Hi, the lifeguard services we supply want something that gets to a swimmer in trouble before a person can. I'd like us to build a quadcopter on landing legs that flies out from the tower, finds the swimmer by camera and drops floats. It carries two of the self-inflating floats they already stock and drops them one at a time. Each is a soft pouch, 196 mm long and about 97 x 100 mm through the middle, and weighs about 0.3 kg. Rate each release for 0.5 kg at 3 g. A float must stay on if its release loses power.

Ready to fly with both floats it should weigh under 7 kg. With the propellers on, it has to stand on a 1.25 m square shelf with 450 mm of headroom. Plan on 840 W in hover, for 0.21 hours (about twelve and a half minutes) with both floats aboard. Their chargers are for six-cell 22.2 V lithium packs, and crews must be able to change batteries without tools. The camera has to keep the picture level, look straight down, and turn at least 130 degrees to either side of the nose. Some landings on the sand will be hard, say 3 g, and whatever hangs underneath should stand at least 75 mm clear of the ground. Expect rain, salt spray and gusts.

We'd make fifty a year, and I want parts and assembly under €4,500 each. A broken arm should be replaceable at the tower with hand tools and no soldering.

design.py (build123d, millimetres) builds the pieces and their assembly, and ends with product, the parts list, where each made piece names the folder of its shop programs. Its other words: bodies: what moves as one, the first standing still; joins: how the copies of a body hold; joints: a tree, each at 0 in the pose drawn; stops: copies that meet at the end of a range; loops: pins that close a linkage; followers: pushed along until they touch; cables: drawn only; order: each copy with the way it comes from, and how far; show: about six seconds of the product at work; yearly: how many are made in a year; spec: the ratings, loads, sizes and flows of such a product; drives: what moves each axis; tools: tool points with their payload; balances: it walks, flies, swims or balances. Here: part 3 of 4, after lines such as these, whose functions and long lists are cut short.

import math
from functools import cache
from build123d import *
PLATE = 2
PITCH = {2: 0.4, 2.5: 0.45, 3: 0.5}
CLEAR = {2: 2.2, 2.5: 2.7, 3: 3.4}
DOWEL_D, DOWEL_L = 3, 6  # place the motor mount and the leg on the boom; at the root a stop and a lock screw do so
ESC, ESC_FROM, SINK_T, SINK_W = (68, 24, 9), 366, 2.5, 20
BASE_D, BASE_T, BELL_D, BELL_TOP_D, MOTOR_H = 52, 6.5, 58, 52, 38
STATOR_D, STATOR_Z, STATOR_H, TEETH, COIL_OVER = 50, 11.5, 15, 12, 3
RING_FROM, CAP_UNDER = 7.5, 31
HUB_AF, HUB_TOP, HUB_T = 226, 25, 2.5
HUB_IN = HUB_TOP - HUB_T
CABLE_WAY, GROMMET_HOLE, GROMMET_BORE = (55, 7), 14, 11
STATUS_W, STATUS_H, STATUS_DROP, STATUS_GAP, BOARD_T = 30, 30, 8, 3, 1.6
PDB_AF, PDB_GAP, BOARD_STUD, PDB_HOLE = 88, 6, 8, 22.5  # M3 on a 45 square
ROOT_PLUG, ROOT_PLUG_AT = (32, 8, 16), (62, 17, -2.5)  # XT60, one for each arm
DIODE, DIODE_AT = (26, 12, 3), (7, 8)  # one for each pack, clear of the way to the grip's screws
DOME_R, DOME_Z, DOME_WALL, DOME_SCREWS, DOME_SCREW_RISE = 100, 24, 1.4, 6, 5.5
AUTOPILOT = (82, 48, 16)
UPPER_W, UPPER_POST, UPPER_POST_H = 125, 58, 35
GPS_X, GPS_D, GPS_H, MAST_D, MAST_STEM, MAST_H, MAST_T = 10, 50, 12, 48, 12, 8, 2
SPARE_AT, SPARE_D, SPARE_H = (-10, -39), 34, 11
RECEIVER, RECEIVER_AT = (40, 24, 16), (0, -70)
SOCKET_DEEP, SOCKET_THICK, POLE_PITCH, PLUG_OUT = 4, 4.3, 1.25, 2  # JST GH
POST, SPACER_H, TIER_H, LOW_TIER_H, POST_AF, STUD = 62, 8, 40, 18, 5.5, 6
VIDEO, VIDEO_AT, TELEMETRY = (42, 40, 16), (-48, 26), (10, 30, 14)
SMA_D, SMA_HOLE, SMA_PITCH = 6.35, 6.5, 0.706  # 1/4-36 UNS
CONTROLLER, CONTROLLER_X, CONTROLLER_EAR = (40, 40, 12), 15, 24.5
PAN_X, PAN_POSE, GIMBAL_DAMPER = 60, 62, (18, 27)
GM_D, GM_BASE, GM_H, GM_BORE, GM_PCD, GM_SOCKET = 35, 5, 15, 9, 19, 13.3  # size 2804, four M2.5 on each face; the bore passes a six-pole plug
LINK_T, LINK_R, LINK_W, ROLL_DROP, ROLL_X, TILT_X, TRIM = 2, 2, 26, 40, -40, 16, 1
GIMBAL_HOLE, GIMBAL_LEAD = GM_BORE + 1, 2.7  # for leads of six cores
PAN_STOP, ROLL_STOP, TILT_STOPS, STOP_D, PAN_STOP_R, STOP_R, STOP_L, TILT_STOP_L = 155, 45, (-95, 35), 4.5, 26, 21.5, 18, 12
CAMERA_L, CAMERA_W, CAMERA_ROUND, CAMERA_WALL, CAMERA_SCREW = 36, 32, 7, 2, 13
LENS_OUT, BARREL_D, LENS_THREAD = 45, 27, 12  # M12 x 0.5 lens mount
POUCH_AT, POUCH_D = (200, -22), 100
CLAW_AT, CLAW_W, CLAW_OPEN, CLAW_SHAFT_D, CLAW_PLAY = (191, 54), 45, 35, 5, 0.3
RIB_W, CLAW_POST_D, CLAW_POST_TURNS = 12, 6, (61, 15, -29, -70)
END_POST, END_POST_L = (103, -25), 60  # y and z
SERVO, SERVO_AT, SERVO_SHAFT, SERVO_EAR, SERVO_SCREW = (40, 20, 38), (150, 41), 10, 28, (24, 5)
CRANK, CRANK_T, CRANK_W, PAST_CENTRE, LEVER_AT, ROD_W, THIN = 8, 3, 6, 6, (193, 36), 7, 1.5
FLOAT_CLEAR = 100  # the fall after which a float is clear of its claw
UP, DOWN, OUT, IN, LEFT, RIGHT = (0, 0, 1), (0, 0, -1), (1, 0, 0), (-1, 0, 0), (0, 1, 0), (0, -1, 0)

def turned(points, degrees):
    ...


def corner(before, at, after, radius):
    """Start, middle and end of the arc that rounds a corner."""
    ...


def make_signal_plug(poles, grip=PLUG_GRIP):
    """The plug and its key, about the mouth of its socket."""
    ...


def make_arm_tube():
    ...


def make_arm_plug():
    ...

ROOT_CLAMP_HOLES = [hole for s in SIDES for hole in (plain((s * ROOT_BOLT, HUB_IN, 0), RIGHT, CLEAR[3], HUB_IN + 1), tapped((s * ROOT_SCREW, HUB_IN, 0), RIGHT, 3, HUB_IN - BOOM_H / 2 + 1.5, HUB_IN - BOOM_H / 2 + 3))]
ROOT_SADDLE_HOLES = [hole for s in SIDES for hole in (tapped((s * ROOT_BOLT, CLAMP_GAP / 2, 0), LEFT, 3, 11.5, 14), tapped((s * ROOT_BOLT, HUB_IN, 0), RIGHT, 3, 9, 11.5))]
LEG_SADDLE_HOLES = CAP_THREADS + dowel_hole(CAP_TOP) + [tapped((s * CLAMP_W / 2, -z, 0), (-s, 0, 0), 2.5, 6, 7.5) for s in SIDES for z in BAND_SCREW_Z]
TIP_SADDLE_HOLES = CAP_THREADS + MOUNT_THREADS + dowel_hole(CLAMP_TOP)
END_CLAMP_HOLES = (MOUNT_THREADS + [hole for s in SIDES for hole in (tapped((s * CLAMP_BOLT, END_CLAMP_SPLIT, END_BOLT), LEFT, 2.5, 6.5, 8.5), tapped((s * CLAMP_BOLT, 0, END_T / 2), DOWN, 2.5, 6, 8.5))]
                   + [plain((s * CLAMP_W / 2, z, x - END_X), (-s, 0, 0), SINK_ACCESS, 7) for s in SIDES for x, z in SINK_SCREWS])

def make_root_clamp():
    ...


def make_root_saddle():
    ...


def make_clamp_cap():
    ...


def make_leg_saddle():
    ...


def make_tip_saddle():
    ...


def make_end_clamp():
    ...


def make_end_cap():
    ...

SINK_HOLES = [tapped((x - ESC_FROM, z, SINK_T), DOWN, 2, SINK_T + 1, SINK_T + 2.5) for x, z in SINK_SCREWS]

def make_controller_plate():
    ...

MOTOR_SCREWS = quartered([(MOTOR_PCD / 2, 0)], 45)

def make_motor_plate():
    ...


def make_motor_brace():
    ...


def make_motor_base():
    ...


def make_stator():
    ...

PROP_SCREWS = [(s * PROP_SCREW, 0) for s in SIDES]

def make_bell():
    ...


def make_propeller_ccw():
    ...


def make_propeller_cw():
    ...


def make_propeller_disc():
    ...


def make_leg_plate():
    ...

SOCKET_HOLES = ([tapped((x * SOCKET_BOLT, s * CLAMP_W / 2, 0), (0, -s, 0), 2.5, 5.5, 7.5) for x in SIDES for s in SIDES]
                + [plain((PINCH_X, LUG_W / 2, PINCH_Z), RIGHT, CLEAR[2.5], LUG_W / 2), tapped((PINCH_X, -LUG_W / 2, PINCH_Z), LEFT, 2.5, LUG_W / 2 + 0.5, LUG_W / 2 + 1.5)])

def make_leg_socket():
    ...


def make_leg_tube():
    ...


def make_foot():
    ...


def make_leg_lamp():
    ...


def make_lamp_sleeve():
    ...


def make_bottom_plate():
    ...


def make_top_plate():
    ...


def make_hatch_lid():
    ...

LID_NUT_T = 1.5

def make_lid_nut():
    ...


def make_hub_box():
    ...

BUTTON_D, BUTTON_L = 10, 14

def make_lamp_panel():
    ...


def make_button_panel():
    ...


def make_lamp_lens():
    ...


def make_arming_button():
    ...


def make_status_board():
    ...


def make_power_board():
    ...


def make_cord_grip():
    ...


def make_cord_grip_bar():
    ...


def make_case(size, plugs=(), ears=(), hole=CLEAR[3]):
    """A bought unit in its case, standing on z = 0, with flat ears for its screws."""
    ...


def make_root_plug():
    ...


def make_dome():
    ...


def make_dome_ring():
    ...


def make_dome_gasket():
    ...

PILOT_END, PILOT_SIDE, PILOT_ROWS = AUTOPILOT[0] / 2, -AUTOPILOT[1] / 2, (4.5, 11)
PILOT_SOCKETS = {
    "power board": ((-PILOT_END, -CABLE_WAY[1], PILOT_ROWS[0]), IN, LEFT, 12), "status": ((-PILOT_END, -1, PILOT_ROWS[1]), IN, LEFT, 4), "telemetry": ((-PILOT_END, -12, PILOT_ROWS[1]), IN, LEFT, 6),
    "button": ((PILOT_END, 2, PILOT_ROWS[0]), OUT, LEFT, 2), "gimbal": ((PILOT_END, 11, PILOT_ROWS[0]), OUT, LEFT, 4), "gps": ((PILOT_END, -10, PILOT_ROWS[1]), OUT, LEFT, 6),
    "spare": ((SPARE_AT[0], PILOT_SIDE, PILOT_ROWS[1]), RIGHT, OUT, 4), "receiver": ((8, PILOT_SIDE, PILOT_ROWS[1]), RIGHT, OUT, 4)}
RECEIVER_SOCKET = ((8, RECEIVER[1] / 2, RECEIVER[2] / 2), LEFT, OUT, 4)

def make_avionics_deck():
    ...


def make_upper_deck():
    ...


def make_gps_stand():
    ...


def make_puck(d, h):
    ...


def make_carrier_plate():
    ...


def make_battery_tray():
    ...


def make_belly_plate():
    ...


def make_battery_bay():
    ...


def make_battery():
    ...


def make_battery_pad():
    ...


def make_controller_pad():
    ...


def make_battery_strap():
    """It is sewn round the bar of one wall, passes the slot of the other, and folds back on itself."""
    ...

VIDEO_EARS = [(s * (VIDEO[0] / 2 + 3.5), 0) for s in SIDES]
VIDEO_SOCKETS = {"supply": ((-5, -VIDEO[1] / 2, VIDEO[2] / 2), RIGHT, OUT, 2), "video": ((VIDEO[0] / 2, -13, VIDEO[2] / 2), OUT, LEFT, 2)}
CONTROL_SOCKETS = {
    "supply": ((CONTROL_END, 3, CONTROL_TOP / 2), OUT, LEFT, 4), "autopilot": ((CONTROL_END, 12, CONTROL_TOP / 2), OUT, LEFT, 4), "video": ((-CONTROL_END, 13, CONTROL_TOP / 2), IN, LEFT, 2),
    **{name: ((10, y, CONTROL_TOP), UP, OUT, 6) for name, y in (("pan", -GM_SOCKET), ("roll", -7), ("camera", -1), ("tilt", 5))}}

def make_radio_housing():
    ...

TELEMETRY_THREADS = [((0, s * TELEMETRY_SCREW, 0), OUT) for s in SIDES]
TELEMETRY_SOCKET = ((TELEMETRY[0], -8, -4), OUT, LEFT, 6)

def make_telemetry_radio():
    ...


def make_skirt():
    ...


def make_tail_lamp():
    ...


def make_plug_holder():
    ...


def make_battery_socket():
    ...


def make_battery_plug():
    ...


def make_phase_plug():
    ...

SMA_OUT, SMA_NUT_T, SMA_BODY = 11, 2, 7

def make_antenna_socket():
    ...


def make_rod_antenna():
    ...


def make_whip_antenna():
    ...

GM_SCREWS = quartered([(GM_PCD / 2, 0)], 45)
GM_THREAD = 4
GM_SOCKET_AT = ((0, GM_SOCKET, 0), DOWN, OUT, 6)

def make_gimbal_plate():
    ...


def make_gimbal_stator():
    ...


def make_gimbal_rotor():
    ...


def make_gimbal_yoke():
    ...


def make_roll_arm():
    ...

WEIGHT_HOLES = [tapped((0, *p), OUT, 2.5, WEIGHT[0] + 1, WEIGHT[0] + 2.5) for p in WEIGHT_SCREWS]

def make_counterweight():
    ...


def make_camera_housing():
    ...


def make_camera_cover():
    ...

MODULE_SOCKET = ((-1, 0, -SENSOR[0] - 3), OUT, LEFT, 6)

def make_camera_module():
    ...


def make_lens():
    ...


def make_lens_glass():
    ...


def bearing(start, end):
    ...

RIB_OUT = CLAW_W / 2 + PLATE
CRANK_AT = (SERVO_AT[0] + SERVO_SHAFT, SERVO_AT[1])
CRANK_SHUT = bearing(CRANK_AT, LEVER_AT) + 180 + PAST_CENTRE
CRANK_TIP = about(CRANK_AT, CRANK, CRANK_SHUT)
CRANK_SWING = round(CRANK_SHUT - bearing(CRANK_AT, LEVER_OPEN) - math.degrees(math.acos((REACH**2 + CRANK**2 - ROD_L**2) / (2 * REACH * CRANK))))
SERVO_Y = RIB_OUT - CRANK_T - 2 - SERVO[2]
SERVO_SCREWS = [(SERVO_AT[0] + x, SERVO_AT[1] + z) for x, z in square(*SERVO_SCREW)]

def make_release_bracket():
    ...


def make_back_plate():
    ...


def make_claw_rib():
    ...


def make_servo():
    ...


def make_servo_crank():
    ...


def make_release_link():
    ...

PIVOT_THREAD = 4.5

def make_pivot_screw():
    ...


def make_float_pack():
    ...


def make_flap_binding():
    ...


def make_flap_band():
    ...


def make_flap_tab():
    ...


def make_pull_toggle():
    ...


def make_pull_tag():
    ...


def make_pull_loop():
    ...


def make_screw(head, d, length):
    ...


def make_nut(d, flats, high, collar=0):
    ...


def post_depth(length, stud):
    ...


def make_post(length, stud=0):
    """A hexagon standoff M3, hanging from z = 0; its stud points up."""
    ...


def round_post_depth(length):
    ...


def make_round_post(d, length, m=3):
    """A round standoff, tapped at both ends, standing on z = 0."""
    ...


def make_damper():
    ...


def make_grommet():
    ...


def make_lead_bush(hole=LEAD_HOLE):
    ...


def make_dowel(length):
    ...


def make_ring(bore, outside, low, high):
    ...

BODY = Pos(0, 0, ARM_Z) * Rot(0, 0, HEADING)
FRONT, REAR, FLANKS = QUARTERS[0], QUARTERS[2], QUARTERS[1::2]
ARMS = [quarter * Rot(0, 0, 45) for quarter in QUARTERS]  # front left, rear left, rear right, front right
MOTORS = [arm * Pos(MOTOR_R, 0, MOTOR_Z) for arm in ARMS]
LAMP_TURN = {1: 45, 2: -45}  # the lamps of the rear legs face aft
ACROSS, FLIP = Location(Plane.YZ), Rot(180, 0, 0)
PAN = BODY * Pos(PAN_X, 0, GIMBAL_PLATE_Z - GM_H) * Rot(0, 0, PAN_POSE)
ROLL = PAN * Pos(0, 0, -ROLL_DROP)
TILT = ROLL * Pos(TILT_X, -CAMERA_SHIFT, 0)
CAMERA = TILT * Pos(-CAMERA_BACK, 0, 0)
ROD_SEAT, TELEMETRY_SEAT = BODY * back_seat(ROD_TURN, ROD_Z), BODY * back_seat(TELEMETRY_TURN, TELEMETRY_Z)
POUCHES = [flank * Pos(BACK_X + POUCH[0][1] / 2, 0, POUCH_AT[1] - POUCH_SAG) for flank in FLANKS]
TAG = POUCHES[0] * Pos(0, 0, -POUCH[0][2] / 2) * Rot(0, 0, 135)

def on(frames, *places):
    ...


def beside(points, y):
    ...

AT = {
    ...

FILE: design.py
    "Servo screw": on(FLANKS, *beside(SERVO_SCREWS, SERVO_Y + SERVO_EAR + PLATE)),
    "Servo crank": on(on(FLANKS, *beside([CRANK_AT], RIB_OUT)), Rot(0, 0, -CRANK_SHUT)),
    "Release link": on(on(FLANKS, *beside([CRANK_TIP], RIB_OUT + 0.1)), Rot(0, 0, -bearing(CRANK_TIP, LEVER_AT))),
    "Pivot screw": on(FLANKS, *beside([CRANK_TIP, LEVER_AT], RIB_OUT)),
    "Pivot nut": on(on(FLANKS, *beside([LEVER_AT], CLAW_W / 2)), FLIP),
    "Float pack": POUCHES,
    "Flap binding": on(POUCHES, Pos(), FLIP),
    "Flap band": [POUCHES[0], POUCHES[1] * FLIP],
    "Flap tab": POUCHES[:1],
    "Pull toggle": [TAG],
    "Pull tag": [TAG],
    "Pull loop": [TAG],
}

PLUG_NAMES, PLUGS_IN = {2: "Two-pole plug", 4: "Four-pole plug", 6: "Six-pole plug", 12: "Loom plug"}, {}
for unit, table in (("Autopilot", PILOT_SOCKETS.values()), ("Receiver", [RECEIVER_SOCKET]), ("Video radio", VIDEO_SOCKETS.values()), ("Telemetry radio", [TELEMETRY_SOCKET]),
                    ("Gimbal controller", CONTROL_SOCKETS.values()), ("Gimbal stator", [GM_SOCKET_AT]), ("Camera module", [MODULE_SOCKET])):
    for n, frame in enumerate(AT[unit], 1):
        for mouth, way, row, poles in table:
            places = AT.setdefault(PLUG_NAMES[poles], [])
            places.append(frame * Location(Plane(mouth, row, way)))
            PLUGS_IN.setdefault(f"{unit}-{n}", []).append(f"{PLUG_NAMES[poles]}-{len(places)}")

# Head, diameter, length. All are stainless; those that go into metal without a lock nut carry a nylon locking patch
SCREWS = {
    "Cap screw": ("cap", 2.5, 20), "End cap screw": ("cap", 2.5, 12), "Mount screw": ("button", 2.5, 10), "Motor screw": ("cap", 3, 10), "Brace screw": ("cap", 2, 6),
    "Tab screw": ("button", 2.5, 6), "Propeller screw": ("cap", 3, 12), "Leg plate screw": ("button", 2.5, 6), "Pinch screw": ("cap", 2.5, 10), "Hub bolt": ("cap", 3, 35),
    "Panel screw": ("pan", 2.2, 9.5), "Status screw": ("button", 2.5, 10), "Board screw": ("button", 3, 5), "Unit screw": ("cap", 3, 10), "Dome screw": ("button", 2.5, 5),
    "Ring screw": ("pan", 2.2, 9.5), "Bay screw": ("pan", 2.2, 9.5), "Post screw": ("button", 3, 8), "Spacer screw": ("button", 3, 6), "Holder screw": ("pan", 2.2, 9.5),
    "Video screw": ("pan", 2.2, 9.5), "Telemetry screw": ("button", 2.5, 6), "Stator screw": ("button", 2.5, 5), "Rotor screw": ("button", 2.5, 5), "Cover screw": ("pan", 2.2, 9.5), "Servo screw": ("pan", 2.2, 9.5),
    "Boom lock screw": ("cap", 3, 8), "Lid screw": ("button", 3, 6), "Grip screw": ("pan", 2.2, 9.5), "Grip foot screw": ("button", 3, 12), "Saddle screw": ("button", 3, 10), "Clamp screw": ("button", 3, 5),
    "Rim screw": ("button", 3, 8), "Controller screw": ("cap", 2, 4), "Stop screw": ("button", 2.5, 6), "Weight screw": ("button", 2.5, 6), "Back screw": ("pan", 2.2, 9.5),
    "End post screw": ("button", 3, 8), "Claw screw": ("button", 3, 8),
}


def screw(name):
    return make_screw(*SCREWS[name])


if __name__ == "__main__":
    assembly = Compound(children=[
        *[at * make_arm_tube() for at in AT["Arm tube"]],  # Arm tube
        *[at * make_arm_plug() for at in AT["Arm plug"]],  # Arm plug
        *[at * make_root_saddle() for at in AT["Root saddle"]],  # Root saddle
        *[at * screw("Saddle screw") for at in AT["Saddle screw"]],  # Saddle screw
        *[at * make_root_clamp() for at in AT["Root clamp"]],  # Root clamp
        *[at * screw("Clamp screw") for at in AT["Clamp screw"]],  # Clamp screw
        *[at * make_post(PDB_GAP, BOARD_STUD) for at in AT["Boom stop"]],  # Boom stop
        *[at * make_nut(3, 5.5, 2.4, 1.6) for at in AT["Stop nut"]],  # Stop nut
        *[at * make_dowel(DOWEL_L) for at in AT["Boom dowel"]],  # Boom dowel
        *[at * screw("Boom lock screw") for at in AT["Boom lock screw"]],  # Boom lock screw
        *[at * make_tip_saddle() for at in AT["Tip saddle"]],  # Tip saddle
        *[at * make_end_clamp() for at in AT["End clamp"]],  # End clamp
        *[at * make_end_cap() for at in AT["End cap"]],  # End cap
        *[at * make_clamp_cap() for at in AT["Clamp cap"]],  # Clamp cap
        *[at * screw("Cap screw") for at in AT["Cap screw"]],  # Cap screw
        *[at * screw("End cap screw") for at in AT["End cap screw"]],  # End cap screw
        *[at * make_motor_plate() for at in AT["Motor plate"]],  # Motor plate
        *[at * screw("Mount screw") for at in AT["Mount screw"]],  # Mount screw
        *[at * screw("Motor screw") for at in AT["Motor screw"]],  # Motor screw
        *[at * make_motor_brace() for at in AT["Motor brace"]],  # Motor brace
        *[at * screw("Brace screw") for at in AT["Brace screw"]],  # Brace screw
        *[at * screw("Tab screw") for at in AT["Tab screw"]],  # Tab screw
        *[at * make_motor_base() for at in AT["Motor base"]],  # Motor base
        *[at * make_stator() for at in AT["Stator"]],  # Stator
        *[at * make_bell() for at in AT["Bell"]],  # Bell
        *[at * make_propeller_cw() for at in AT["Propeller CW"]],  # Propeller CW
        *[at * make_propeller_ccw() for at in AT["Propeller CCW"]],  # Propeller CCW
        *[at * make_propeller_disc() for at in AT["Propeller disc"]],  # Propeller disc
        *[at * screw("Propeller screw") for at in AT["Propeller screw"]],  # Propeller screw
        *[at * make_phase_plug() for at in AT["Phase plug"]],  # Phase plug
        *[at * make_controller_plate() for at in AT["Controller plate"]],  # Controller plate
        *[at * screw("Controller screw") for at in AT["Controller screw"]],  # Controller screw
        *[at * make_case(ESC) for at in AT["Speed controller"]],  # Speed controller
        *[at * make_controller_pad() for at in AT["Controller pad"]],  # Controller pad
        *[at * make_root_plug() for at in AT["Root plug"]],  # Root plug
        *[at * make_leg_saddle() for at in AT["Leg saddle"]],  # Leg saddle
        *[at * make_leg_plate() for at in AT["Leg plate"]],  # Leg plate
        *[at * screw("Leg plate screw") for at in AT["Leg plate screw"]],  # Leg plate screw
        *[at * make_leg_socket() for at in AT["Leg socket"]],  # Leg socket
        *[at * screw("Pinch screw") for at in AT["Pinch screw"]],  # Pinch screw
        *[at * make_leg_tube() for at in AT["Leg tube"]],  # Leg tube
        *[at * make_foot() for at in AT["Foot"]],  # Foot
        *[at * make_leg_lamp() for at in AT["Leg lamp"]],  # Leg lamp
        *[at * make_lamp_sleeve() for at in AT["Lamp sleeve"]],  # Lamp sleeve
        *[at * make_bottom_plate() for at in AT["Bottom plate"]],  # Bottom plate
        *[at * make_top_plate() for at in AT["Top plate"]],  # Top plate
        *[at * screw("Hub bolt") for at in AT["Hub bolt"]],  # Hub bolt
        *[at * make_post(2 * HUB_IN) for at in AT["Rim post"]],  # Rim post
        *[at * screw("Rim screw") for at in AT["Rim screw"]],  # Rim screw
        *[at * make_grommet() for at in AT["Grommet"]],  # Grommet
        *[at * make_hub_box() for at in AT["Hub box"]],  # Hub box
        *[at * make_button_panel() for at in AT["Button panel"]],  # Button panel
        *[at * make_lamp_panel() for at in AT["Lamp panel"]],  # Lamp panel
        *[at * screw("Panel screw") for at in AT["Panel screw"]],  # Panel screw
        *[at * make_arming_button() for at in AT["Arming button"]],  # Arming button
        *[at * make_nut(BUTTON_D, 16, 5) for at in AT["Button nut"]],  # Button nut
        *[at * make_lamp_lens() for at in AT["Lamp lens"]],  # Lamp lens
        *[at * make_status_board() for at in AT["Status board"]],  # Status board
        *[at * make_ring(CLEAR[2.5], 5, 0, STATUS_GAP) for at in AT["Status spacer"]],  # Status spacer
        *[at * screw("Status screw") for at in AT["Status screw"]],  # Status screw
        *[at * make_nut(2.5, 5, 2, 0.75) for at in AT["Status nut"]],  # Status nut
        *[at * make_power_board() for at in AT["Power board"]],  # Power board
        *[at * make_case(DIODE) for at in AT["Pack diode"]],  # Pack diode
        *[at * make_post(PDB_GAP, BOARD_STUD) for at in AT["Board post"]],  # Board post
        *[at * make_cord_grip() for at in AT["Cord grip"]],  # Cord grip
        *[at * make_cord_grip_bar() for at in AT["Cord grip bar"]],  # Cord grip bar
        *[at * screw("Grip screw") for at in AT["Grip screw"]],  # Grip screw
        *[at * screw("Grip foot screw") for at in AT["Grip foot screw"]],  # Grip foot screw
        *[at * screw("Board screw") for at in AT["Board screw"]],  # Board screw
        *[at * make_nut(3, 5.5, 2.4, 1.6) for at in AT["Board nut"]],  # Board nut
        *[at * screw("Unit screw") for at in AT["Unit screw"]],  # Unit screw
        *[at * make_nut(3, 5.5, 2.4, 1.6) for at in AT["Unit nut"]],  # Unit nut
        *[at * make_dome() for at in AT["Dome"]],  # Dome
        *[at * make_dome_ring() for at in AT["Dome ring"]],  # Dome ring
        *[at * make_dome_gasket() for at in AT["Dome gasket"]],  # Dome gasket
        *[at * make_ring(2.5, 3.5, -4, 0) for at in AT["Dome insert"]],  # Dome insert
        *[at * screw("Dome screw") for at in AT["Dome screw"]],  # Dome screw
        *[at * screw("Ring screw") for at in AT["Ring screw"]],  # Ring screw
        *[at * make_hatch_lid() for at in AT["Hatch lid"]],  # Hatch lid
        *[at * make_lid_nut() for at in AT["Lid nut"]],  # Lid nut
        *[at * screw("Lid screw") for at in AT["Lid screw"]],  # Lid screw
        *[at * make_damper() for at in AT["Damper"]],  # Damper
        *[at * make_avionics_deck() for at in AT["Avionics deck"]],  # Avionics deck
        *[at * make_case(AUTOPILOT, tuple(PILOT_SOCKETS.values())) for at in AT["Autopilot"]],  # Autopilot
        *[at * make_case(RECEIVER, (RECEIVER_SOCKET,)) for at in AT["Receiver"]],  # Receiver
        *[at * make_post(UPPER_POST_H) for at in AT["Deck post"]],  # Deck post
        *[at * make_upper_deck() for at in AT["Upper deck"]],  # Upper deck
        *[at * screw("Post screw") for at in AT["Post screw"]],  # Post screw
        *[at * make_gps_stand() for at in AT["GPS stand"]],  # GPS stand
        *[at * make_puck(GPS_D, GPS_H) for at in AT["GPS receiver"]],  # GPS receiver
        *[at * make_puck(SPARE_D, SPARE_H) for at in AT["Spare GPS receiver"]],  # Spare GPS receiver
        *[at * make_post(SPACER_H) for at in AT["Tier spacer"]],  # Tier spacer
        *[at * screw("Spacer screw") for at in AT["Spacer screw"]],  # Spacer screw
        *[at * make_carrier_plate() for at in AT["Carrier plate"]],  # Carrier plate
        *[at * make_post(TIER_H, STUD) for at in AT["Long post"]],  # Long post
        *[at * make_battery_tray() for at in AT["Battery tray"]],  # Battery tray
        *[at * make_post(LOW_TIER_H, STUD) for at in AT["Short post"]],  # Short post
        *[at * make_belly_plate() for at in AT["Belly plate"]],  # Belly plate
        *[at * make_skirt() for at in AT["Skirt"]],  # Skirt
        *[at * make_tail_lamp() for at in AT["Tail lamp"]],  # Tail lamp
        *[at * make_battery_bay() for at in AT["Battery bay"]],  # Battery bay
        *[at * screw("Bay screw") for at in AT["Bay screw"]],  # Bay screw
        *[at * make_battery() for at in AT["Battery"]],  # Battery
        *[at * make_battery_pad() for at in AT["Battery pad"]],  # Battery pad
        *[at * make_battery_strap() for at in AT["Battery strap"]],  # Battery strap
        *[at * make_plug_holder() for at in AT["Plug holder"]],  # Plug holder
        *[at * screw("Holder screw") for at in AT["Holder screw"]],  # Holder screw
        *[at * make_battery_socket() for at in AT["Battery socket"]],  # Battery socket
        *[at * make_battery_plug() for at in AT["Battery plug"]],  # Battery plug
        *[at * make_radio_housing() for at in AT["Radio housing"]],  # Radio housing
        *[at * make_case(VIDEO, tuple(VIDEO_SOCKETS.values()), tuple(VIDEO_EARS), 2.4) for at in AT["Video radio"]],  # Video radio
        *[at * screw("Video screw") for at in AT["Video screw"]],  # Video screw
        *[at * make_telemetry_radio() for at in AT["Telemetry radio"]],  # Telemetry radio

        *[at * screw("Telemetry screw") for at in AT["Telemetry screw"]],  # Telemetry screw
        *[at * make_antenna_socket() for at in AT["Antenna socket"]],  # Antenna socket
        *[at * make_nut(SMA_D, 8, SMA_NUT_T) for at in AT["Antenna nut"]],  # Antenna nut
        *[at * make_rod_antenna() for at in AT["Rod antenna"]],  # Rod antenna
        *[at * make_whip_antenna() for at in AT["Whip antenna"]],  # Whip antenna
        *[at * make_case(CONTROLLER, tuple(CONTROL_SOCKETS.values()), ((0, CONTROLLER_EAR), (0, -CONTROLLER_EAR))) for at in AT["Gimbal controller"]],  # Gimbal controller
        *[at * make_gimbal_plate() for at in AT["Gimbal plate"]],  # Gimbal plate
        *[at * make_gimbal_stator() for at in AT["Gimbal stator"]],  # Gimbal stator
        *[at * make_gimbal_rotor() for at in AT["Gimbal rotor"]],  # Gimbal rotor
        *[at * screw("Stator screw") for at in AT["Stator screw"]],  # Stator screw
        *[at * screw("Rotor screw") for at in AT["Rotor screw"]],  # Rotor screw
        *[at * make_gimbal_yoke() for at in AT["Gimbal yoke"]],  # Gimbal yoke
        *[at * make_roll_arm() for at in AT["Roll arm"]],  # Roll arm
        *[at * make_round_post(STOP_D, STOP_L, 2.5) for at in AT["Stop post"]],  # Stop post
        *[at * make_round_post(STOP_D, TILT_STOP_L, 2.5) for at in AT["Tilt stop post"]],  # Tilt stop post
        *[at * screw("Stop screw") for at in AT["Stop screw"]],  # Stop screw
        *[at * make_lead_bush(GIMBAL_HOLE) for at in AT["Gimbal bush"]],  # Gimbal bush
        *[at * make_lead_bush() for at in AT["Lead bush"]],  # Lead bush
        *[at * make_camera_housing() for at in AT["Camera housing"]],  # Camera housing
        *[at * make_camera_cover() for at in AT["Camera cover"]],  # Camera cover
        *[at * screw("Cover screw") for at in AT["Cover screw"]],  # Cover screw
        *[at * make_camera_module() for at in AT["Camera module"]],  # Camera module
        *[at * make_case((14, 14, 3)) for at in AT["Inertial board"]],  # Inertial board
        *[at * make_counterweight() for at in AT["Counterweight"]],  # Counterweight
        *[at * screw("Weight screw") for at in AT["Weight screw"]],  # Weight screw
        *[at * make_lens() for at in AT["Lens"]],  # Lens
        *[at * make_lens_glass() for at in AT["Lens glass"]],  # Lens glass
        *[at * make_release_bracket() for at in AT["Release bracket"]],  # Release bracket
        *[at * make_back_plate() for at in AT["Back plate"]],  # Back plate
        *[at * screw("Back screw") for at in AT["Back screw"]],  # Back screw
        *[at * make_round_post(CLAW_POST_D, END_POST_L) for at in AT["End post"]],  # End post
        *[at * screw("End post screw") for at in AT["End post screw"]],  # End post screw
        *[at * make_claw_rib() for at in AT["Claw rib"]],  # Claw rib
        *[at * make_round_post(CLAW_POST_D, CLAW_W) for at in AT["Claw post"]],  # Claw post
        *[at * make_round_post(CLAW_SHAFT_D, CLAW_W) for at in AT["Claw shaft"]],  # Claw shaft
        *[at * screw("Claw screw") for at in AT["Claw screw"]],  # Claw screw
        *[at * make_servo() for at in AT["Servo"]],  # Servo
        *[at * screw("Servo screw") for at in AT["Servo screw"]],  # Servo screw
        *[at * make_servo_crank() for at in AT["Servo crank"]],  # Servo crank
        *[at * make_release_link() for at in AT["Release link"]],  # Release link
        *[at * make_pivot_screw() for at in AT["Pivot screw"]],  # Pivot screw
        *[at * make_nut(2, 4, 1.6, 0.6) for at in AT["Pivot nut"]],  # Pivot nut
        *[at * make_signal_plug(2) for at in AT["Two-pole plug"]],  # Two-pole plug
        *[at * make_signal_plug(4) for at in AT["Four-pole plug"]],  # Four-pole plug
        *[at * make_signal_plug(6) for at in AT["Six-pole plug"]],  # Six-pole plug
        *[at * make_signal_plug(12) for at in AT["Loom plug"]],  # Loom plug
        *[at * make_float_pack() for at in AT["Float pack"]],  # Float pack
        *[at * make_flap_binding() for at in AT["Flap binding"]],  # Flap binding
        *[at * make_flap_band() for at in AT["Flap band"]],  # Flap band
        *[at * make_flap_tab() for at in AT["Flap tab"]],  # Flap tab
        *[at * make_pull_toggle() for at in AT["Pull toggle"]],  # Pull toggle
        *[at * make_pull_tag() for at in AT["Pull tag"]],  # Pull tag
        *[at * make_pull_loop() for at in AT["Pull loop"]],  # Pull loop
    ])


# ---------------------------------------------------------------- the product


def spot(frame, point=(0, 0, 0)):
    return [round(c, 3) + 0.0 for c in (frame * Pos(*point)).position]


def heading(frame, way=UP):
    return [round(c, 5) + 0.0 for c in (frame * Pos(*way)).position - frame.position]


def named(name, numbers=None):
    return [f"{name}-{n}" for n in numbers or range(1, len(AT[name]) + 1)]


def share(name, k, parts=4, only=None):
    """The numbers of the copies that belong to arm, flank or motor k."""
    each = len(AT[name]) // parts
    return [k * each + i + 1 for i in only or range(each)]


def pairs(first, second, how):
    return [[a, b, how] for a, b in zip(first, second)]


def made(name, material, finish, **more):
    return name, {"folder": name.lower().replace(" ", "_"), "material": material, "finish": finish, **more}


def bought(name, what, finish=None, material=None, grams=None, **more):
    return name, {"bought": what, **{k: v for k, v in (("finish", finish), ("material", material), ("grams", grams)) if v}, **more}


def thread(d, start, way, length, male=False, pitch=None):
    return {"male": male, "d": d, "pitch": pitch or PITCH[d], "from": list(start), "to": [a + b * length for a, b in zip(start, way)]}


def threads_of(holes):
    return [thread(h["tap"], h["at"], h["along"], h["tap_depth"]) for h in holes if "tap" in h]


def post_threads(length, stud):
    return [thread(3, (0, 0, -length), UP, post_depth(length, stud))] + [thread(3, (0, 0, 0), UP, stud, True)] * bool(stud)


def round_post_threads(length, m=3):
    return [thread(m, (0, 0, z), way, round_post_depth(length)) for z, way in ((0, UP), (length, DOWN))]


LAMINATE, ALLOY, SHEET, STAINLESS = "phenolic laminate", "aluminium 6061-T6", "aluminium 5052-H32", "stainless steel 316"
CARBON, BLACK, ANODISED, BRIGHT, RED, RUBBER = "#16171a plastic", "#1d1d20 plastic", "#141416 anodised", "aluminium", "#b3141c anodised", "black rubber"
MOTOR_UNIT = "outrunner motor 5015, balanced, with sealed stainless bearings and varnished winding, 400 rpm/V, 22.2 V 30 A 650 W"
GIMBAL_MOTOR = "hollow-shaft gimbal motor 2804, 35 x 15, bore 9, with magnetic encoder, 12 V 0.04 N m"
SERVO_UNIT = "sealed metal-geared servo 40 x 20 x 38 with aluminium arm, 5 V 1 A 0.6 N m"
LENS_UNIT = "lens 12 mm with focus ring and lock, M12 x 0.5"
FLOAT_UNIT = "self-inflating rescue float with CO2 cylinder, packed in its pouch"
STANDARD = {"cap": "ISO4762 M", "button": "ISO7380 M", "pan": "TAPPING "}

PIECES = dict([
    # the two tubes are roll-wrapped by a tube maker and only cut here
    *[made(name, LAMINATE, CARBON) for name in ("Arm tube", "Leg tube", "Leg plate", "Bottom plate", "Top plate", "Button panel", "Lamp panel", "Hatch lid", "Avionics deck", "Upper deck",
                                                "Carrier plate", "Battery tray", "Belly plate", "Gimbal plate", "Claw rib", "Back plate")],
    made("Battery bay", "PA12", "#34363b plastic"),
    *[made(name, "PA12", BLACK) for name in ("Hub box", "Cord grip", "Cord grip bar", "Dome ring", "Skirt", "Plug holder", "Camera housing", "Camera cover", "Release bracket")],
    made("Radio housing", "PA12", "#c01818 plastic"),
    made("Arm plug", "rubber EPDM", RUBBER),
    *[made(name, "foam", RUBBER) for name in ("Dome gasket", "Battery pad", "Controller pad")],
    *[made(name, ALLOY, BRIGHT) for name in ("Clamp cap", "End cap")],
    *[made(name, ALLOY, BRIGHT, threads=threads_of(holes)) for name, holes in (("Root clamp", ROOT_CLAMP_HOLES), ("Root saddle", ROOT_SADDLE_HOLES), ("Leg saddle", LEG_SADDLE_HOLES), ("Tip saddle", TIP_SADDLE_HOLES),
                                                                                ("End clamp", END_CLAMP_HOLES), ("Leg socket", SOCKET_HOLES))],
    made("Controller plate", SHEET, ANODISED, threads=threads_of(SINK_HOLES)),
    made("Counterweight", "brass C360", "brass", threads=threads_of(WEIGHT_HOLES)),
    made("GPS stand", ALLOY, BRIGHT),
    *[made(name, ALLOY, ANODISED) for name in ("Motor plate", "Propeller disc")],
    made("Motor brace", SHEET, RED),
    made("Gimbal yoke", SHEET, ANODISED),
    made("Roll arm", SHEET, ANODISED),
    made("Release link", "phosphor bronze", "bronze"),
    made("Dome", "PC", "clear"),
    made("Power board", "FR4", "green plastic"),
    made("Status board", "FR4", "green plastic"),
    *[bought(name, f"{STANDARD[head]}{d}x{length}", "stainless steel", STAINLESS) for name, (head, d, length) in SCREWS.items()],
    *[bought(name, size, "stainless steel", STAINLESS) for name, size in (("Board nut", "ISO10511 M3"), ("Stop nut", "ISO10511 M3"), ("Unit nut", "ISO10511 M3"), ("Status nut", "ISO10511 M2.5"), ("Pivot nut", "ISO10511 M2"),
                                                                          ("Button nut", "ISO4035 M10x0.75"), ("Boom dowel", f"ISO2338 {DOWEL_D}x{DOWEL_L}"))],
    bought("Dome insert", "INSERT M2.5x4"),
    bought("Motor base", MOTOR_UNIT, ANODISED, "aluminium", 45, threads=[thread(3, (*p, 0), UP, BASE_T) for p in MOTOR_SCREWS]),
    bought("Stator", MOTOR_UNIT, "copper", "copper", 100),
    bought("Bell", MOTOR_UNIT, ANODISED, "aluminium", 90, threads=[thread(3, (*p, MOTOR_H), DOWN, MOTOR_H - CAP_UNDER) for p in PROP_SCREWS]),
    bought("Propeller CW", "carbon propeller 16 x 5.4, clockwise", "#2a2926 plastic", "carbon laminate", 26),
    bought("Propeller CCW", "carbon propeller 16 x 5.4, anticlockwise", "#2a2926 plastic", "carbon laminate", 26),
    bought("Phase plug", "gold bullet plug pair 3.5 mm, 50 A lasting, sealed and locked in adhesive heat-shrink", BLACK, "brass", 2),
    bought("Root plug", "connector pair XT60, 30 A lasting, 60 A peak", "#c79a3a plastic", "PA6", 7),
    *[bought(name, f"latching plug JST GH, {poles} poles, 1 A", "white plastic", "PA6", round(0.03 * poles, 2)) for poles, name in PLUG_NAMES.items()],
    bought("Foot", "rubber ferrule for 20 mm tube", RUBBER, "rubber", 4),
    bought("Leg lamp", "self-adhesive LED strip 12 V 0.7 W", "#fffbe8 plastic", "silicone", 2),
    bought("Lamp sleeve", "heat-shrink sleeve 25 mm", RUBBER, "rubber", 1),
    bought("Grommet", "rubber grommet 11 x 14 x 2.5", RUBBER, "rubber", 0.4),
    bought("Lead bush", "rubber cable bush 5 x 6 x 2", RUBBER, "rubber", 0.05),
    bought("Gimbal bush", "rubber cable bush 9 x 10 x 2", RUBBER, "rubber", 0.1),
    bought("Arming button", "sealed push button M10, 5 V signal", "#b3141c plastic", "PA6", 5, threads=[thread(BUTTON_D, (0, 0, 0), DOWN, BUTTON_L, True, 0.75)]),
    bought("Lamp lens", "flanged light pipe 6 mm", "#3050ff plastic", "PC", 0.2),
    bought("Status spacer", "nylon spacer 2.7 x 5 x 3", "white plastic", "PA6", 0.1),
    bought("Lid nut", "knurled broaching nut M3 for laminate", "stainless steel", STAINLESS, 0.3, threads=[thread(3, (0, 0, -LID_NUT_T), UP, 2 * LID_NUT_T)]),
    bought("Speed controller", "slim potted brushless speed controller 6S 40 A with aluminium back", "#3a3d44 paint", "aluminium", 28),
    bought("Pack diode", "ideal diode of two parallel 60 V MOSFETs with controller, 80 A, 0.5 milliohm", BLACK, "FR4", 2),
    bought("Damper", "hollow silicone damper ball 13 x 10 for 6.5 holes, 0.7 N/mm", RUBBER, "silicone", 0.7),
    bought("Autopilot", "autopilot with gyro, accelerometer and barometer, 5 V 2.5 W", BLACK, "ABS", 55),
    bought("Receiver", "control receiver 2.4 GHz with two 300 mm coaxial antennas, 5 V 0.5 W", BLACK, "ABS", 14),
    bought("GPS receiver", "satellite receiver with patch antenna and compass, 5 V 0.5 W", "#2c3038 plastic", "ABS", 32),
    bought("Spare GPS receiver", "small satellite receiver, 5 V 0.2 W", "#2c3038 plastic", "ABS", 10),
    *[bought(name, f"aluminium hexagon standoff M3 x {length:g}, {'male-female' if stud else 'female-female'}", ANODISED, "aluminium", round(length * 0.06, 1), threads=post_threads(length, stud))
      for name, length, stud in (("Deck post", UPPER_POST_H, 0), ("Rim post", 2 * HUB_IN, 0), ("Board post", PDB_GAP, BOARD_STUD), ("Boom stop", PDB_GAP, BOARD_STUD), ("Tier spacer", SPACER_H, 0),
                                 ("Long post", TIER_H, STUD), ("Short post", LOW_TIER_H, STUD))],
    *[bought(name, f"aluminium round standoff M{m} x {length}, {d} across, female-female", finish, "aluminium", round(length * d * d * 0.0018, 1), threads=round_post_threads(length, m))
      for name, d, length, m, finish in (("Claw post", CLAW_POST_D, CLAW_W, 3, RED), ("End post", CLAW_POST_D, END_POST_L, 3, RED), ("Stop post", STOP_D, STOP_L, 2.5, ANODISED), ("Tilt stop post", STOP_D, TILT_STOP_L, 2.5, ANODISED))],
    bought("Claw shaft", f"stainless round standoff M3 x {CLAW_W}, {CLAW_SHAFT_D} across, female-female", "stainless steel", STAINLESS, 6, threads=round_post_threads(CLAW_W)),
    bought("Tail lamp", "sealed LED lamp 12 V 1 W", "#d5d7de plastic", "PC", 5),
    bought("Battery", "lithium polymer battery 6S 22.2 V 5 Ah 25C with 80 A fuse, protection and thermistor", "#c4c6ce plastic", "lithium polymer", 680),
    bought("Battery strap", "hook-and-loop strap 20 mm", "black fabric", "fabric", 4),
    bought("Battery socket", "anti-spark connector XT90, 90 A, aircraft half", "#c79a3a plastic", "PA6", 8),
    bought("Battery plug", "anti-spark connector XT90, 90 A, battery half", "#c79a3a plastic", "PA6", 8),
    bought("Video radio", "video transmitter 12 V 4 W", "#3a3d44 paint", "aluminium", 55),
    bought("Telemetry radio", "telemetry radio 5 V 1 W", "#3a3d44 paint", "aluminium", 12, threads=[thread(2.5, at, way, 6) for at, way in TELEMETRY_THREADS]),
    bought("Antenna socket", "SMA bulkhead socket", "brass", "brass", 3, threads=[thread(SMA_D, (0, 0, 0), UP, SMA_OUT, True, SMA_PITCH)]),
    bought("Antenna nut", "SMA nut 1/4-36", BLACK, "brass", 0.4, threads=[thread(SMA_D, (0, 0, 0), UP, SMA_NUT_T, False, SMA_PITCH)]),
    bought("Rod antenna", "rod antenna with swivel elbow, SMA", BLACK, "TPE", 16, threads=[thread(SMA_D, (0, 0, 0), UP, 8, False, SMA_PITCH)]),
    bought("Whip antenna", "whip antenna, SMA", BLACK, "TPE", 12, threads=[thread(SMA_D, (0, 0, 0), UP, 8, False, SMA_PITCH)]),
    bought("Gimbal controller", "three-axis gimbal controller with supply filter, 12 V 1.3 A", BLACK, "ABS", 22),
    bought("Gimbal stator", GIMBAL_MOTOR, ANODISED, "aluminium", 23, threads=[thread(2.5, (*p, 0), UP, GM_THREAD) for p in GM_SCREWS]),
    bought("Gimbal rotor", GIMBAL_MOTOR, ANODISED, "aluminium", 18, threads=[thread(2.5, (*p, GM_H), DOWN, GM_THREAD) for p in GM_SCREWS]),
    bought("Camera module", "camera module 12 V 1.5 W with M12 lens holder", "green plastic", "FR4", 8, threads=[thread(LENS_THREAD, (0, 0, 0), DOWN, 6, False, 0.5)]),
    bought("Inertial board", "inertial sensor board 3.3 V", "blue plastic", "FR4", 1),
    bought("Lens", LENS_UNIT, ANODISED, "aluminium", 18, threads=[thread(LENS_THREAD, (0, 0, 0), DOWN, 7, True, 0.5)]),
    bought("Lens glass", LENS_UNIT, "#8fa0c8 plastic", "glass", 3),
    bought("Servo", SERVO_UNIT, BLACK, "PA6", 50),
    bought("Servo crank", SERVO_UNIT, "#4a78b0 paint", "aluminium", 2, threads=[thread(2, (CRANK, 0, 0), DOWN, CRANK_T)]),
    bought("Pivot screw", "shoulder screw M2, shoulder 3 x 1.7", "stainless steel", STAINLESS, 0.4, threads=[thread(2, (0, 0, 0), DOWN, PIVOT_THREAD, True)]),
    # the packed pouch is one solid; bladder, water-triggered inflator and cylinder lie inside it, and the bladder bursts its hook-and-loop flap
    bought("Float pack", FLOAT_UNIT, "#14141f fabric", "fabric", 270),
    bought("Flap binding", FLOAT_UNIT, "#d9b640 fabric", "fabric", 2),
    bought("Flap band", FLOAT_UNIT, "#d9b640 fabric", "fabric", 1),
    bought("Flap tab", FLOAT_UNIT, "black fabric", "fabric", 0.5),
    bought("Pull toggle", FLOAT_UNIT, "#e08a28 plastic", "PP", 2),
    bought("Pull tag", FLOAT_UNIT, "#c8384a fabric", "fabric", 0.5),
    bought("Pull loop", FLOAT_UNIT, "black fabric", "fabric", 0.5),
])

ROTOR_NAMES, FLANK_NAMES = ("front left rotor", "rear left rotor", "rear right rotor", "front right rotor"), ("left", "right")
PROPELLERS = ["Propeller CW-1", "Propeller CCW-1", "Propeller CW-2", "Propeller CCW-2"]
TAG_PARTS = ["Flap tab-1", "Pull toggle-1", "Pull tag-1", "Pull loop-1"]
BODIES = {"frame": ["Bottom plate-1"]}
JOINTS, DRIVES, LOOPS, FOLLOWERS, STOPS = [], [], [], [], []


def driven(name, parent, frame, point, axis, by, rated, peak, speed, limits=None):
    JOINTS.append({"name": name, "type": "hinge", "on": parent, "moves": name, "at": spot(frame, point), "axis": heading(frame, axis), **({"range": limits} if limits else {})})
    DRIVES.append({"joint": name, "by": by, "rated": rated, "peak": peak, "speed": speed, "brake": False})


# 400 rpm/V is 0.024 N m an ampere: 24 A lasting, 30 A peak. The propeller takes 0.33 N m at 4900 rpm in hover, and 0.67 N m at 7000 rpm and 20.7 V
for k, name in enumerate(ROTOR_NAMES):
    BODIES[name] = [PROPELLERS[k]] + [c for n in ("Bell", "Propeller disc", "Propeller screw") for c in named(n, share(n, k))]
    driven(name, "frame", MOTORS[k], (0, 0, STATOR_Z), UP if k % 2 else DOWN, [f"Stator-{k + 1}", f"Bell-{k + 1}"], 0.55, 0.7, 42000)

BODIES["pan"] = ["Gimbal rotor-1", "Gimbal yoke-1", "Gimbal stator-2", "Stop post-2", "Stop screw-2", *PLUGS_IN["Gimbal stator-2"], *named("Gimbal bush", (2, 4)), *named("Rotor screw", range(1, 5)), *named("Stator screw", range(5, 9))]
BODIES["roll"] = ["Gimbal rotor-2", "Roll arm-1", "Gimbal stator-3", "Tilt stop post-1", "Stop screw-3", *PLUGS_IN["Gimbal stator-3"], *named("Gimbal bush", (3, 5)), *named("Rotor screw", range(5, 9)), *named("Stator screw", range(9, 13))]
BODIES["tilt"] = ["Gimbal rotor-3", "Camera housing-1", "Camera cover-1", "Camera module-1", "Inertial board-1", "Counterweight-1", "Lens-1", "Lens glass-1", *PLUGS_IN["Camera module-1"],
                  *named("Rotor screw", range(9, 13)), *named("Cover screw"), *named("Weight screw")]
for n, (name, parent, frame, point, axis, limits, meeting) in enumerate((("pan", "frame", PAN, (0, 0, GM_H / 2), UP, [-PAN_STOP - PAN_POSE, PAN_STOP - PAN_POSE], ["Gimbal yoke-1", "Stop post-1"]),
                                                                         ("roll", "pan", ROLL, (ROLL_X + GM_H / 2, 0, 0), OUT, [-ROLL_STOP, ROLL_STOP], ["Roll arm-1", "Stop post-2"]),
                                                                         ("tilt", "roll", TILT, (0, (CAMERA_W + GM_H) / 2, 0), RIGHT, list(TILT_STOPS), ["Camera housing-1", "Tilt stop post-1"])), 1):
    driven(name, parent, frame, point, axis, [f"Gimbal stator-{n}", f"Gimbal rotor-{n}"], 0.04, 0.07, 90, limits)
    STOPS += [{"joint": name, "at": limit, "between": meeting} for limit in limits]


def float_parts(k):
    return [f"Float pack-{k + 1}", f"Flap band-{k + 1}", *named("Flap binding", share("Flap binding", k, 2))] + TAG_PARTS * (k == 0)


def pin_at(flank, point, y=RIB_OUT + THIN / 2):
    return spot(flank, (point[0], y, point[1]))


for k, (side, flank) in enumerate(zip(FLANK_NAMES, FLANKS)):
    n, release, link, claw, load = k + 1, f"{side} release", f"{side} link", f"{side} claw", f"{side} float"
    BODIES[release] = [f"Servo crank-{n}", f"Pivot screw-{2 * n - 1}"]
    BODIES[link] = [f"Release link-{n}"]
    BODIES[claw] = [f"Pivot screw-{2 * n}"] + [copy for name in ("Claw rib", "Claw post", "Claw shaft", "Claw screw", "Pivot nut") for copy in named(name, share(name, k, 2))]
    BODIES[load] = float_parts(k)
    driven(release, "frame", flank, (CRANK_AT[0], SERVO_Y + SERVO[2], CRANK_AT[1]), LEFT, [f"Servo-{n}", f"Servo crank-{n}"], 0.2, 0.6, 300, [0, CRANK_SWING])
    JOINTS += [{"name": link, "type": "hinge", "on": release, "moves": link, "at": pin_at(flank, CRANK_TIP), "axis": heading(flank, LEFT)},
               {"name": claw, "type": "hinge", "on": "frame", "moves": claw, "at": pin_at(flank, CLAW_AT, 0), "axis": heading(flank, RIGHT)},
               {"name": load, "type": "slide", "on": "frame", "moves": load, "at": spot(POUCHES[k]), "axis": list(DOWN), "range": [0, FLOAT_CLEAR], "comes_out": True}]
    FOLLOWERS += [{"joint": load, "between": [copy, f"Claw rib-{2 * n}"], "toward": 1} for copy in (f"Float pack-{n}", f"Flap binding-{2 * n}")]
    LOOPS.append({"between": [link, claw], "at": pin_at(flank, LEVER_AT), "axis": heading(flank, LEFT)})
    STOPS.append({"joint": release, "at": 0, "between": [f"Servo crank-{n}", f"Release bracket-{n}"]})

JOINS = [
    *[[copy, f"Arm tube-{k + 1}", "clamp"] for k in range(4) for n in ("Root saddle", "Root clamp", "Clamp cap", "Leg saddle", "Tip saddle", "End clamp", "End cap") for copy in named(n, share(n, k))],
    *pairs(named("Boom dowel", (1, 3, 5, 7)), named("Tip saddle"), "press"),
    *pairs(named("Boom dowel", (2, 4, 6, 8)), named("Leg saddle", (2, 4, 6, 8)), "press"),
    *pairs(named("Arm plug"), named("Arm tube"), "press"),
    *pairs(named("Speed controller"), named("Controller plate"), "glue"),  # thermal adhesive; thermal paste lies between plate and boom
    *pairs(named("Controller pad"), named("Speed controller"), "glue"),
    *pairs(named("Pack diode"), ["Power board-1"] * 2, "glue"),  # soldered down
    *pairs(named("Leg socket"), named("Leg tube"), "clamp"),
    *pairs(named("Foot"), named("Leg tube"), "press"),
    *pairs(named("Leg lamp"), named("Leg tube", (2, 3)), "glue"),
    *pairs(named("Lamp sleeve"), named("Leg tube", (2, 3)), "press"),  # shrunk on with hot air
    *pairs(named("Grommet"), ["Bottom plate-1"] * 2 + ["Top plate-1"] * 2 + ["Carrier plate-1"] * 3, "snap"),
    *[pair for plates in (("Hatch lid-1", "Belly plate-1"), ("Avionics deck-1", "Gimbal plate-1")) for pair in pairs(named("Damper"), [plates[0]] * 4 + [plates[1]] * 4, "snap")],
    *pairs(named("Gimbal bush"), ["Gimbal plate-1"] + ["Gimbal yoke-1", "Roll arm-1"] * 2, "press"),
    *pairs(named("Lead bush"), ["Upper deck-1"] + named("Arm tube", (2, 3)), "press"),
    *pairs(named("Lid nut"), ["Top plate-1"] * 4, "press"),
    ["Lamp lens-1", "Lamp panel-1", "glue"],
    ["Lens glass-1", "Lens-1", "glue"],
    *pairs(named("Dome insert"), ["Dome ring-1"] * DOME_SCREWS, "press"),  # knurled, and melted in
    # the sensors and the receiver sit on double-sided tape
    *pairs(["Autopilot-1", "Receiver-1", "GPS receiver-1", "Spare GPS receiver-1", "Inertial board-1"], ["Avionics deck-1", "Top plate-1", "GPS stand-1", "Upper deck-1", "Camera housing-1"], "glue"),
    *pairs(named("Tail lamp"), ["Skirt-1"] * 2, "glue"),
    *pairs(named("Battery pad"), ["Bottom plate-1"] * 2, "glue"),
    *pairs(named("Battery strap"), named("Battery bay"), "tie"),  # it closes by hook and loop
    *pairs(named("Battery socket"), named("Plug holder"), "glue"),
    *pairs(named("Battery plug"), named("Battery socket"), "press"),  # its spring contacts hold it, and a hand pulls it out
    *[[plug, unit, "press"] for unit, held in PLUGS_IN.items() for plug in held],  # contacts and a latch hold each
]


def put(name, numbers=None, way=UP, travel=30):
    """Steps that bring copies in from way, given in the piece's own axes; copies that come the same way share a step."""
    steps = {}
    for n in numbers or range(1, len(AT[name]) + 1):
        steps.setdefault(tuple(round(c, 4) for c in heading(AT[name][n - 1], way)), []).append(f"{name}-{n}")
    return [{"put": copies, "from": list(toward), "travel": travel} for toward, copies in steps.items()]


def bring(copies, frame, way, travel):
    return [{"put": copies, "from": heading(frame, way), "travel": travel}]


def plug_in(unit):
    return [step for name, n in (copy.rsplit("-", 1) for copy in PLUGS_IN[unit]) for step in put(name, [int(n)], travel=SOCKET_DEEP + 2)]


def group(name, first, *steps):
    return [{"group": name, "steps": [{"put": first}, *[step for some in steps for step in some]]}]


def arm_steps(k):
    n, arm = k + 1, ARMS[k]

    def own(name, way=UP, travel=30, only=None):
        return put(name, share(name, k, only=only), way, travel)

    lamp = [k] if k in LAMP_TURN else []
    return [
        *group(f"tip saddle {n}", [f"Tip saddle-{n}"], own("Boom dowel", DOWN, 10, only=[0])),
        *group(f"leg saddle {n}", [f"Leg saddle-{2 * n}"], own("Boom dowel", DOWN, 10, only=[1])),
        *group(f"controller {n}", [f"Controller plate-{n}"], own("Speed controller"), own("Controller pad", RIGHT)),
        *group(f"motor {n}", [f"Motor plate-{n}"], bring([f"Motor base-{n}", f"Stator-{n}", f"Bell-{n}"], arm, UP, 30), own("Motor screw"),
               bring([f"@tip saddle {n}"], arm, DOWN, 40), own("End clamp", RIGHT, 40), own("Mount screw")),
        *group(f"leg {n}", [f"Leg socket-{n}"], own("Leg plate", DOWN, only=[0]), own("Leg plate", UP, only=[1]), own("Leg plate screw", only=[4, 5, 10, 11]), own("Leg saddle", RIGHT, only=[0]), bring([f"@leg saddle {n}"], arm, UP, 30),
               own("Leg plate screw", only=[0, 1, 2, 3, 6, 7, 8, 9]), own("Leg tube", DOWN), own("Pinch screw"),
               *[put("Lamp sleeve", [i], DOWN, 200) + put("Leg lamp", [i], OUT) for i in lamp], own("Foot", DOWN)),
        *group(f"arm {n}", [f"Arm tube-{n}"], *[put("Lead bush", [1 + i], travel=10) for i in lamp], bring([f"@motor {n}"], arm, UP, 60), own("Clamp cap", LEFT, only=[2]), own("End cap", LEFT), own("End cap screw"),
               bring([f"@controller {n}"], arm, OUT, 170), own("Controller screw"), own("Arm plug"), own("Motor brace", DOWN, 60), own("Brace screw"), own("Tab screw", travel=60),
               bring([f"@leg {n}"], arm, DOWN, 50), own("Clamp cap", LEFT, only=[0, 1]), own("Cap screw")),
    ]


def release_steps(k):
    n, flank = k + 1, FLANKS[k]

    def own(name, way=UP, travel=30, only=None):
        return put(name, share(name, k, 2, only), way, travel)

    return [
        *group(f"back {n}", [f"Back plate-{n}"], own("End post"), own("End post screw")),
        *group(f"rib {n}", [f"Claw rib-{2 * n}"], own("Claw post"), own("Claw shaft"), own("Claw screw", only=range(5, 10))),
        *group(f"lever {n}", [f"Claw rib-{2 * n - 1}"], own("Release link"), own("Pivot screw", only=[1]), own("Pivot nut")),
        *group(f"release {n}", [f"Release bracket-{n}"], bring([f"@back {n}"], flank, OUT, 30), own("Back screw"), bring([f"Servo-{n}", f"Servo crank-{n}"], flank, UP, 45), own("Servo screw"),
               bring([f"@rib {n}"], flank, RIGHT, 170), bring([f"@lever {n}"], flank, LEFT, 30), own("Claw screw", only=range(5)), own("Pivot screw", only=[0])),
    ]


def first_to(count, start=1):
    return range(start, start + count)


ORDER = [
    *[step for k in range(4) for step in arm_steps(k)],
    *[step for k in range(2) for step in release_steps(k)],
    *group("lamp panel", ["Lamp panel-1"], put("Lamp lens"), put("Status screw"), put("Status spacer"), put("Status board", way=DOWN), put("Status nut")),
    *group("button panel", ["Button panel-1"], put("Arming button"), put("Button nut")),
    *group("dome ring", ["Dome ring-1"], put("Dome insert")),
    *group("top", ["Top plate-1"], put("Grommet", (3, 4)), bring(["@dome ring"], BODY, UP, 30), put("Ring screw"), put("Lid nut", way=DOWN), put("Deck post", travel=50), put("Post screw", first_to(4)),
           put("Root clamp", way=RIGHT), put("Clamp screw")),
    *group("avionics", ["Hatch lid-1"], put("Damper", first_to(4)), put("Avionics deck"), put("Autopilot")),
    *group("upper deck", ["Upper deck-1"], put("Lead bush", [1], travel=10), put("GPS stand"), put("Post screw", [13]), put("GPS receiver"), put("Spare GPS receiver")),
    *group("carrier", ["Carrier plate-1"], put("Grommet", (5, 6, 7))),
    *group("radios", ["Radio housing-1"], [{"put": ["Antenna socket-1"], "path": [heading(ROD_SEAT, (13, 0, 0)), [0, 0, 50]]}], put("Antenna nut", [1]), put("Video radio", travel=50), put("Video screw", travel=50), put("Telemetry radio"), put("Telemetry screw"),
           plug_in("Video radio-1"), plug_in("Telemetry radio-1")),
    *group("tray", ["Battery tray-1"], put("Battery bay"), put("Bay screw"), put("Plug holder"), put("Holder screw"), put("Battery socket", way=OUT), put("Gimbal controller"), put("Unit screw"), put("Unit nut"),
           plug_in("Gimbal controller-1"), put("Antenna socket", [2], DOWN), put("Antenna nut", [2]), bring(["@radios"], BODY, UP, 60)),
    *group("skirt", ["Skirt-1"], put("Tail lamp")),
    *group("belly", ["Gimbal plate-1"], put("Gimbal bush", [1], travel=10), bring(["Gimbal stator-1", "Gimbal rotor-1"], BODY, DOWN, 30), put("Stator screw", first_to(4)), put("Stop post", [1]), put("Stop screw", [1]),
           plug_in("Gimbal stator-1"), put("Damper", first_to(4, 5), DOWN), put("Belly plate", way=DOWN)),
    *group("camera module", ["Camera module-1"], plug_in("Camera module-1")),
    *group("power board", ["Power board-1"], put("Pack diode")),
    {"put": ["Bottom plate-1"]},
    *put("Grommet", (1, 2)), *put("Tier spacer", way=DOWN), *put("Spacer screw"), *put("Battery pad", way=RIGHT),
    # the board comes coated, with its twelve power leads and two diodes soldered in; the two halves of a root plug are one piece that hangs in its leads
    *put("Board post", way=DOWN), *put("Board nut"), *bring(["@power board"], BODY, UP, 30), *put("Board screw"),
    *put("Cord grip"), *put("Grip foot screw"), *put("Cord grip bar"), *put("Grip screw", travel=12), *put("Root plug"),
    *put("Root saddle", way=RIGHT), *put("Saddle screw"), *put("Rim post", travel=50), *put("Rim screw", first_to(8)), *put("Boom stop", way=DOWN), *put("Stop nut"),
    *put("Hub box", travel=60), *bring(["@release 1", "@release 2"], BODY, UP, 120), *bring(["@top"], BODY, UP, 60), *put("Rim screw", first_to(8, 9)),
    # an arm slides in against its stop, and comes out again once its lock screw is out and its four bolts and the top rim screws are eased
    *put("Hub bolt", travel=45), *[step for k in range(4) for step in bring([f"@arm {k + 1}"], ARMS[k], OUT, 90)], *put("Boom lock screw"),
    *bring(["@button panel"], FRONT, OUT, 30), *bring(["@lamp panel"], REAR, OUT, 30), *put("Panel screw"),
    *bring(["@carrier"], BODY, DOWN, 40), *put("Long post", way=DOWN),
    *bring(["@tray"], BODY, DOWN, 60), *put("Short post", way=DOWN), *bring(["@skirt"], BODY, DOWN, 40), *bring(["@belly"], BODY, DOWN, 40), *put("Post screw", first_to(4, 9)),
    *put("Gimbal yoke", way=DOWN), *put("Gimbal bush", (2, 4), travel=10), *put("Rotor screw", first_to(4), travel=45), *put("Stop post", [2], travel=10), *put("Stop screw", [2]),
    *bring(["Gimbal stator-2", "Gimbal rotor-2"], ROLL, DOWN, 40), *put("Stator screw", first_to(4, 5)), *put("Roll arm", way=DOWN), *put("Gimbal bush", (3, 5), travel=10), *put("Rotor screw", first_to(4, 5)),
    *put("Tilt stop post", travel=10), *put("Stop screw", [3]), *bring(["Gimbal stator-3", "Gimbal rotor-3"], ROLL, DOWN, 40), *put("Stator screw", first_to(4, 9)),
    *put("Camera housing", way=RIGHT, travel=45), *put("Rotor screw", first_to(4, 9), travel=45), *put("Counterweight", way=RIGHT, travel=35), *put("Weight screw", travel=10),
    *put("Inertial board", way=RIGHT), *bring(["@camera module"], CAMERA, RIGHT, 30), *bring(["Lens-1", "Lens glass-1"], CAMERA, OUT, 30), *put("Camera cover"), *put("Cover screw"),
    *plug_in("Gimbal stator-2"), *plug_in("Gimbal stator-3"), *put("Rod antenna"), *put("Whip antenna"),
    *bring(["@avionics"], BODY, UP, 50), *put("Lid screw", travel=50), *put("Receiver", travel=50), *plug_in("Autopilot-1"), *plug_in("Receiver-1"), *bring(["@upper deck"], BODY, UP, 30), *put("Post screw", first_to(4, 5)),
    *put("Dome gasket", travel=80), *put("Dome", travel=80), *put("Dome screw"),
    *put("Battery", way=OUT, travel=200), {"put": named("Battery strap"), "in_place": "threaded"}, *put("Battery plug", way=OUT),
    # the two halves of a phase plug are one piece that hangs in its leads
    *put("Phase plug", way=OUT),
    *[{"put": float_parts(k), "from": list(DOWN), "travel": 140, "aside": {c: heading(FLANKS[k], (POUCH_D / 2, 0, 0)) for c in BODIES[f"{FLANK_NAMES[k]} claw"] + BODIES[f"{FLANK_NAMES[k]} link"]}} for k in range(2)],
    *put("Propeller CW"), *put("Propeller CCW"), *put("Propeller disc"), *put("Propeller screw"),
]


def wire(d, colour, frame, corners, bodies=None):
    """A cable along corners, each rounded to a little over three diameters; bodies names what carries each corner."""
    spots, bodies = [Vector(*p) for p in corners], bodies or ["frame"] * len(corners)
    through = [(bodies[0], spots[0], spots[1] - spots[0])]
    for body, before, at, after in zip(bodies[1:], spots, spots[1:], spots[2:]):
        if (at - before).get_angle(after - at) < 0.5:
            through.append((body, at, after - at))
            continue
        start, middle, end = corner(before, at, after, 3.25 * d)
        bend = [(body, start, at - before), (body, middle, end - start), (body, end, after - at)]
        through += bend if (end - start).length > 3.5 * d else bend[::2] if (end - start).length > 2 * d else bend[1:2]
    through.append((bodies[-1], spots[-1], spots[-1] - spots[-2]))
    through = [p for p, q in zip(through, through[1:]) if (q[1] - p[1]).length > 0.3] + through[-1:]
    return {"d": d, "finish": f"{colour} rubber", "through": [[body, spot(frame, tuple(p)), heading(frame, tuple(way.normalized()))] for body, p, way in through]}


def seen_from(frame, other, point):
    """A point of the other frame, in this one."""
    return tuple((frame.inverse() * other * Pos(*point)).position)


def on_arm(x, y, z):
    """A point of an arm, in the quarter before it."""
    return (*turned([(x, y)], 45)[0], z)


def plugged(frame, unit, socket, out):
    """The back of the plug in a unit's socket and a point before that socket, as corners in this frame."""
    mouth, way = Vector(socket[0]), Vector(socket[1])
    return [seen_from(frame, AT[unit][0] if isinstance(unit, str) else unit, tuple(mouth + way * reach)) for reach in (PLUG_OUT, out)]


def down_the_way(frame, socket, x, y):
    """The start of a lead from the autopilot that drops through the grommets, this far off their middle."""
    return [*plugged(frame, "Autopilot", PILOT_SOCKETS[socket], WAY_X + x - PILOT_END), (WAY_X + x, WAY_Y + y, HUB_TOP + 4)]


# 22.2 V, 38 A in hover and 120 A at most: two packs side by side, charged and changed as a pair, each with an 80 A fuse, by 10 AWG leads through its XT90 (the isolator)
#   and the cord grip to the power board, where an ideal diode keeps either pack from charging the other; from there 14 AWG through an XT60 and the boom to each 40 A speed controller, and three 16 AWG phases through 3.5 mm bullets to its motor.
#   The rotors have no encoder or brake, and the controllers are set to let them coast. Each of the three regulators has a 2 A fuse.
# 5 V 2 A from the board: autopilot, which feeds receiver, both satellite receivers (the upper one holds the compass), telemetry radio, status board and arming button.
# 5 V 2 A from a second regulator: the two release servos. 12 V 2 A from a third: gimbal controller with camera, video radio, leg and tail lamps.
# The autopilot's loom carries four throttle signals, two servo signals and the pack voltage; the power board passes them on.
# The gimbal controller drives and reads each gimbal motor by one lead of six cores, and the camera with its inertial board by a fourth; each passes the bores with its plug on.
# Leads to the lamps, radios, sensors and gimbal are sheathed cables, each with its own return; their JST GH plugs are set in contact grease, and those on the two boards are not drawn
# The two leg lamps (60 mA each) end in Molex Pico-Clasp plugs of 1 mm pitch instead, so that a lamp lead and a throttle lead can't be swapped.
# Stop: the arming button or the transmitter's switch makes the autopilot end the throttle signals, and the controllers cut their motors; only the XT90s cut the power.
CABLES = []
WAY_X, WAY_Y = CABLE_WAY
ESC_TO, (ROOT_PLUG_X, ROOT_PLUG_Y, ROOT_PLUG_Z), XT60_PINS, SLACK_X = ESC_FROM + ESC[0], ROOT_PLUG_AT, 7.2, 91
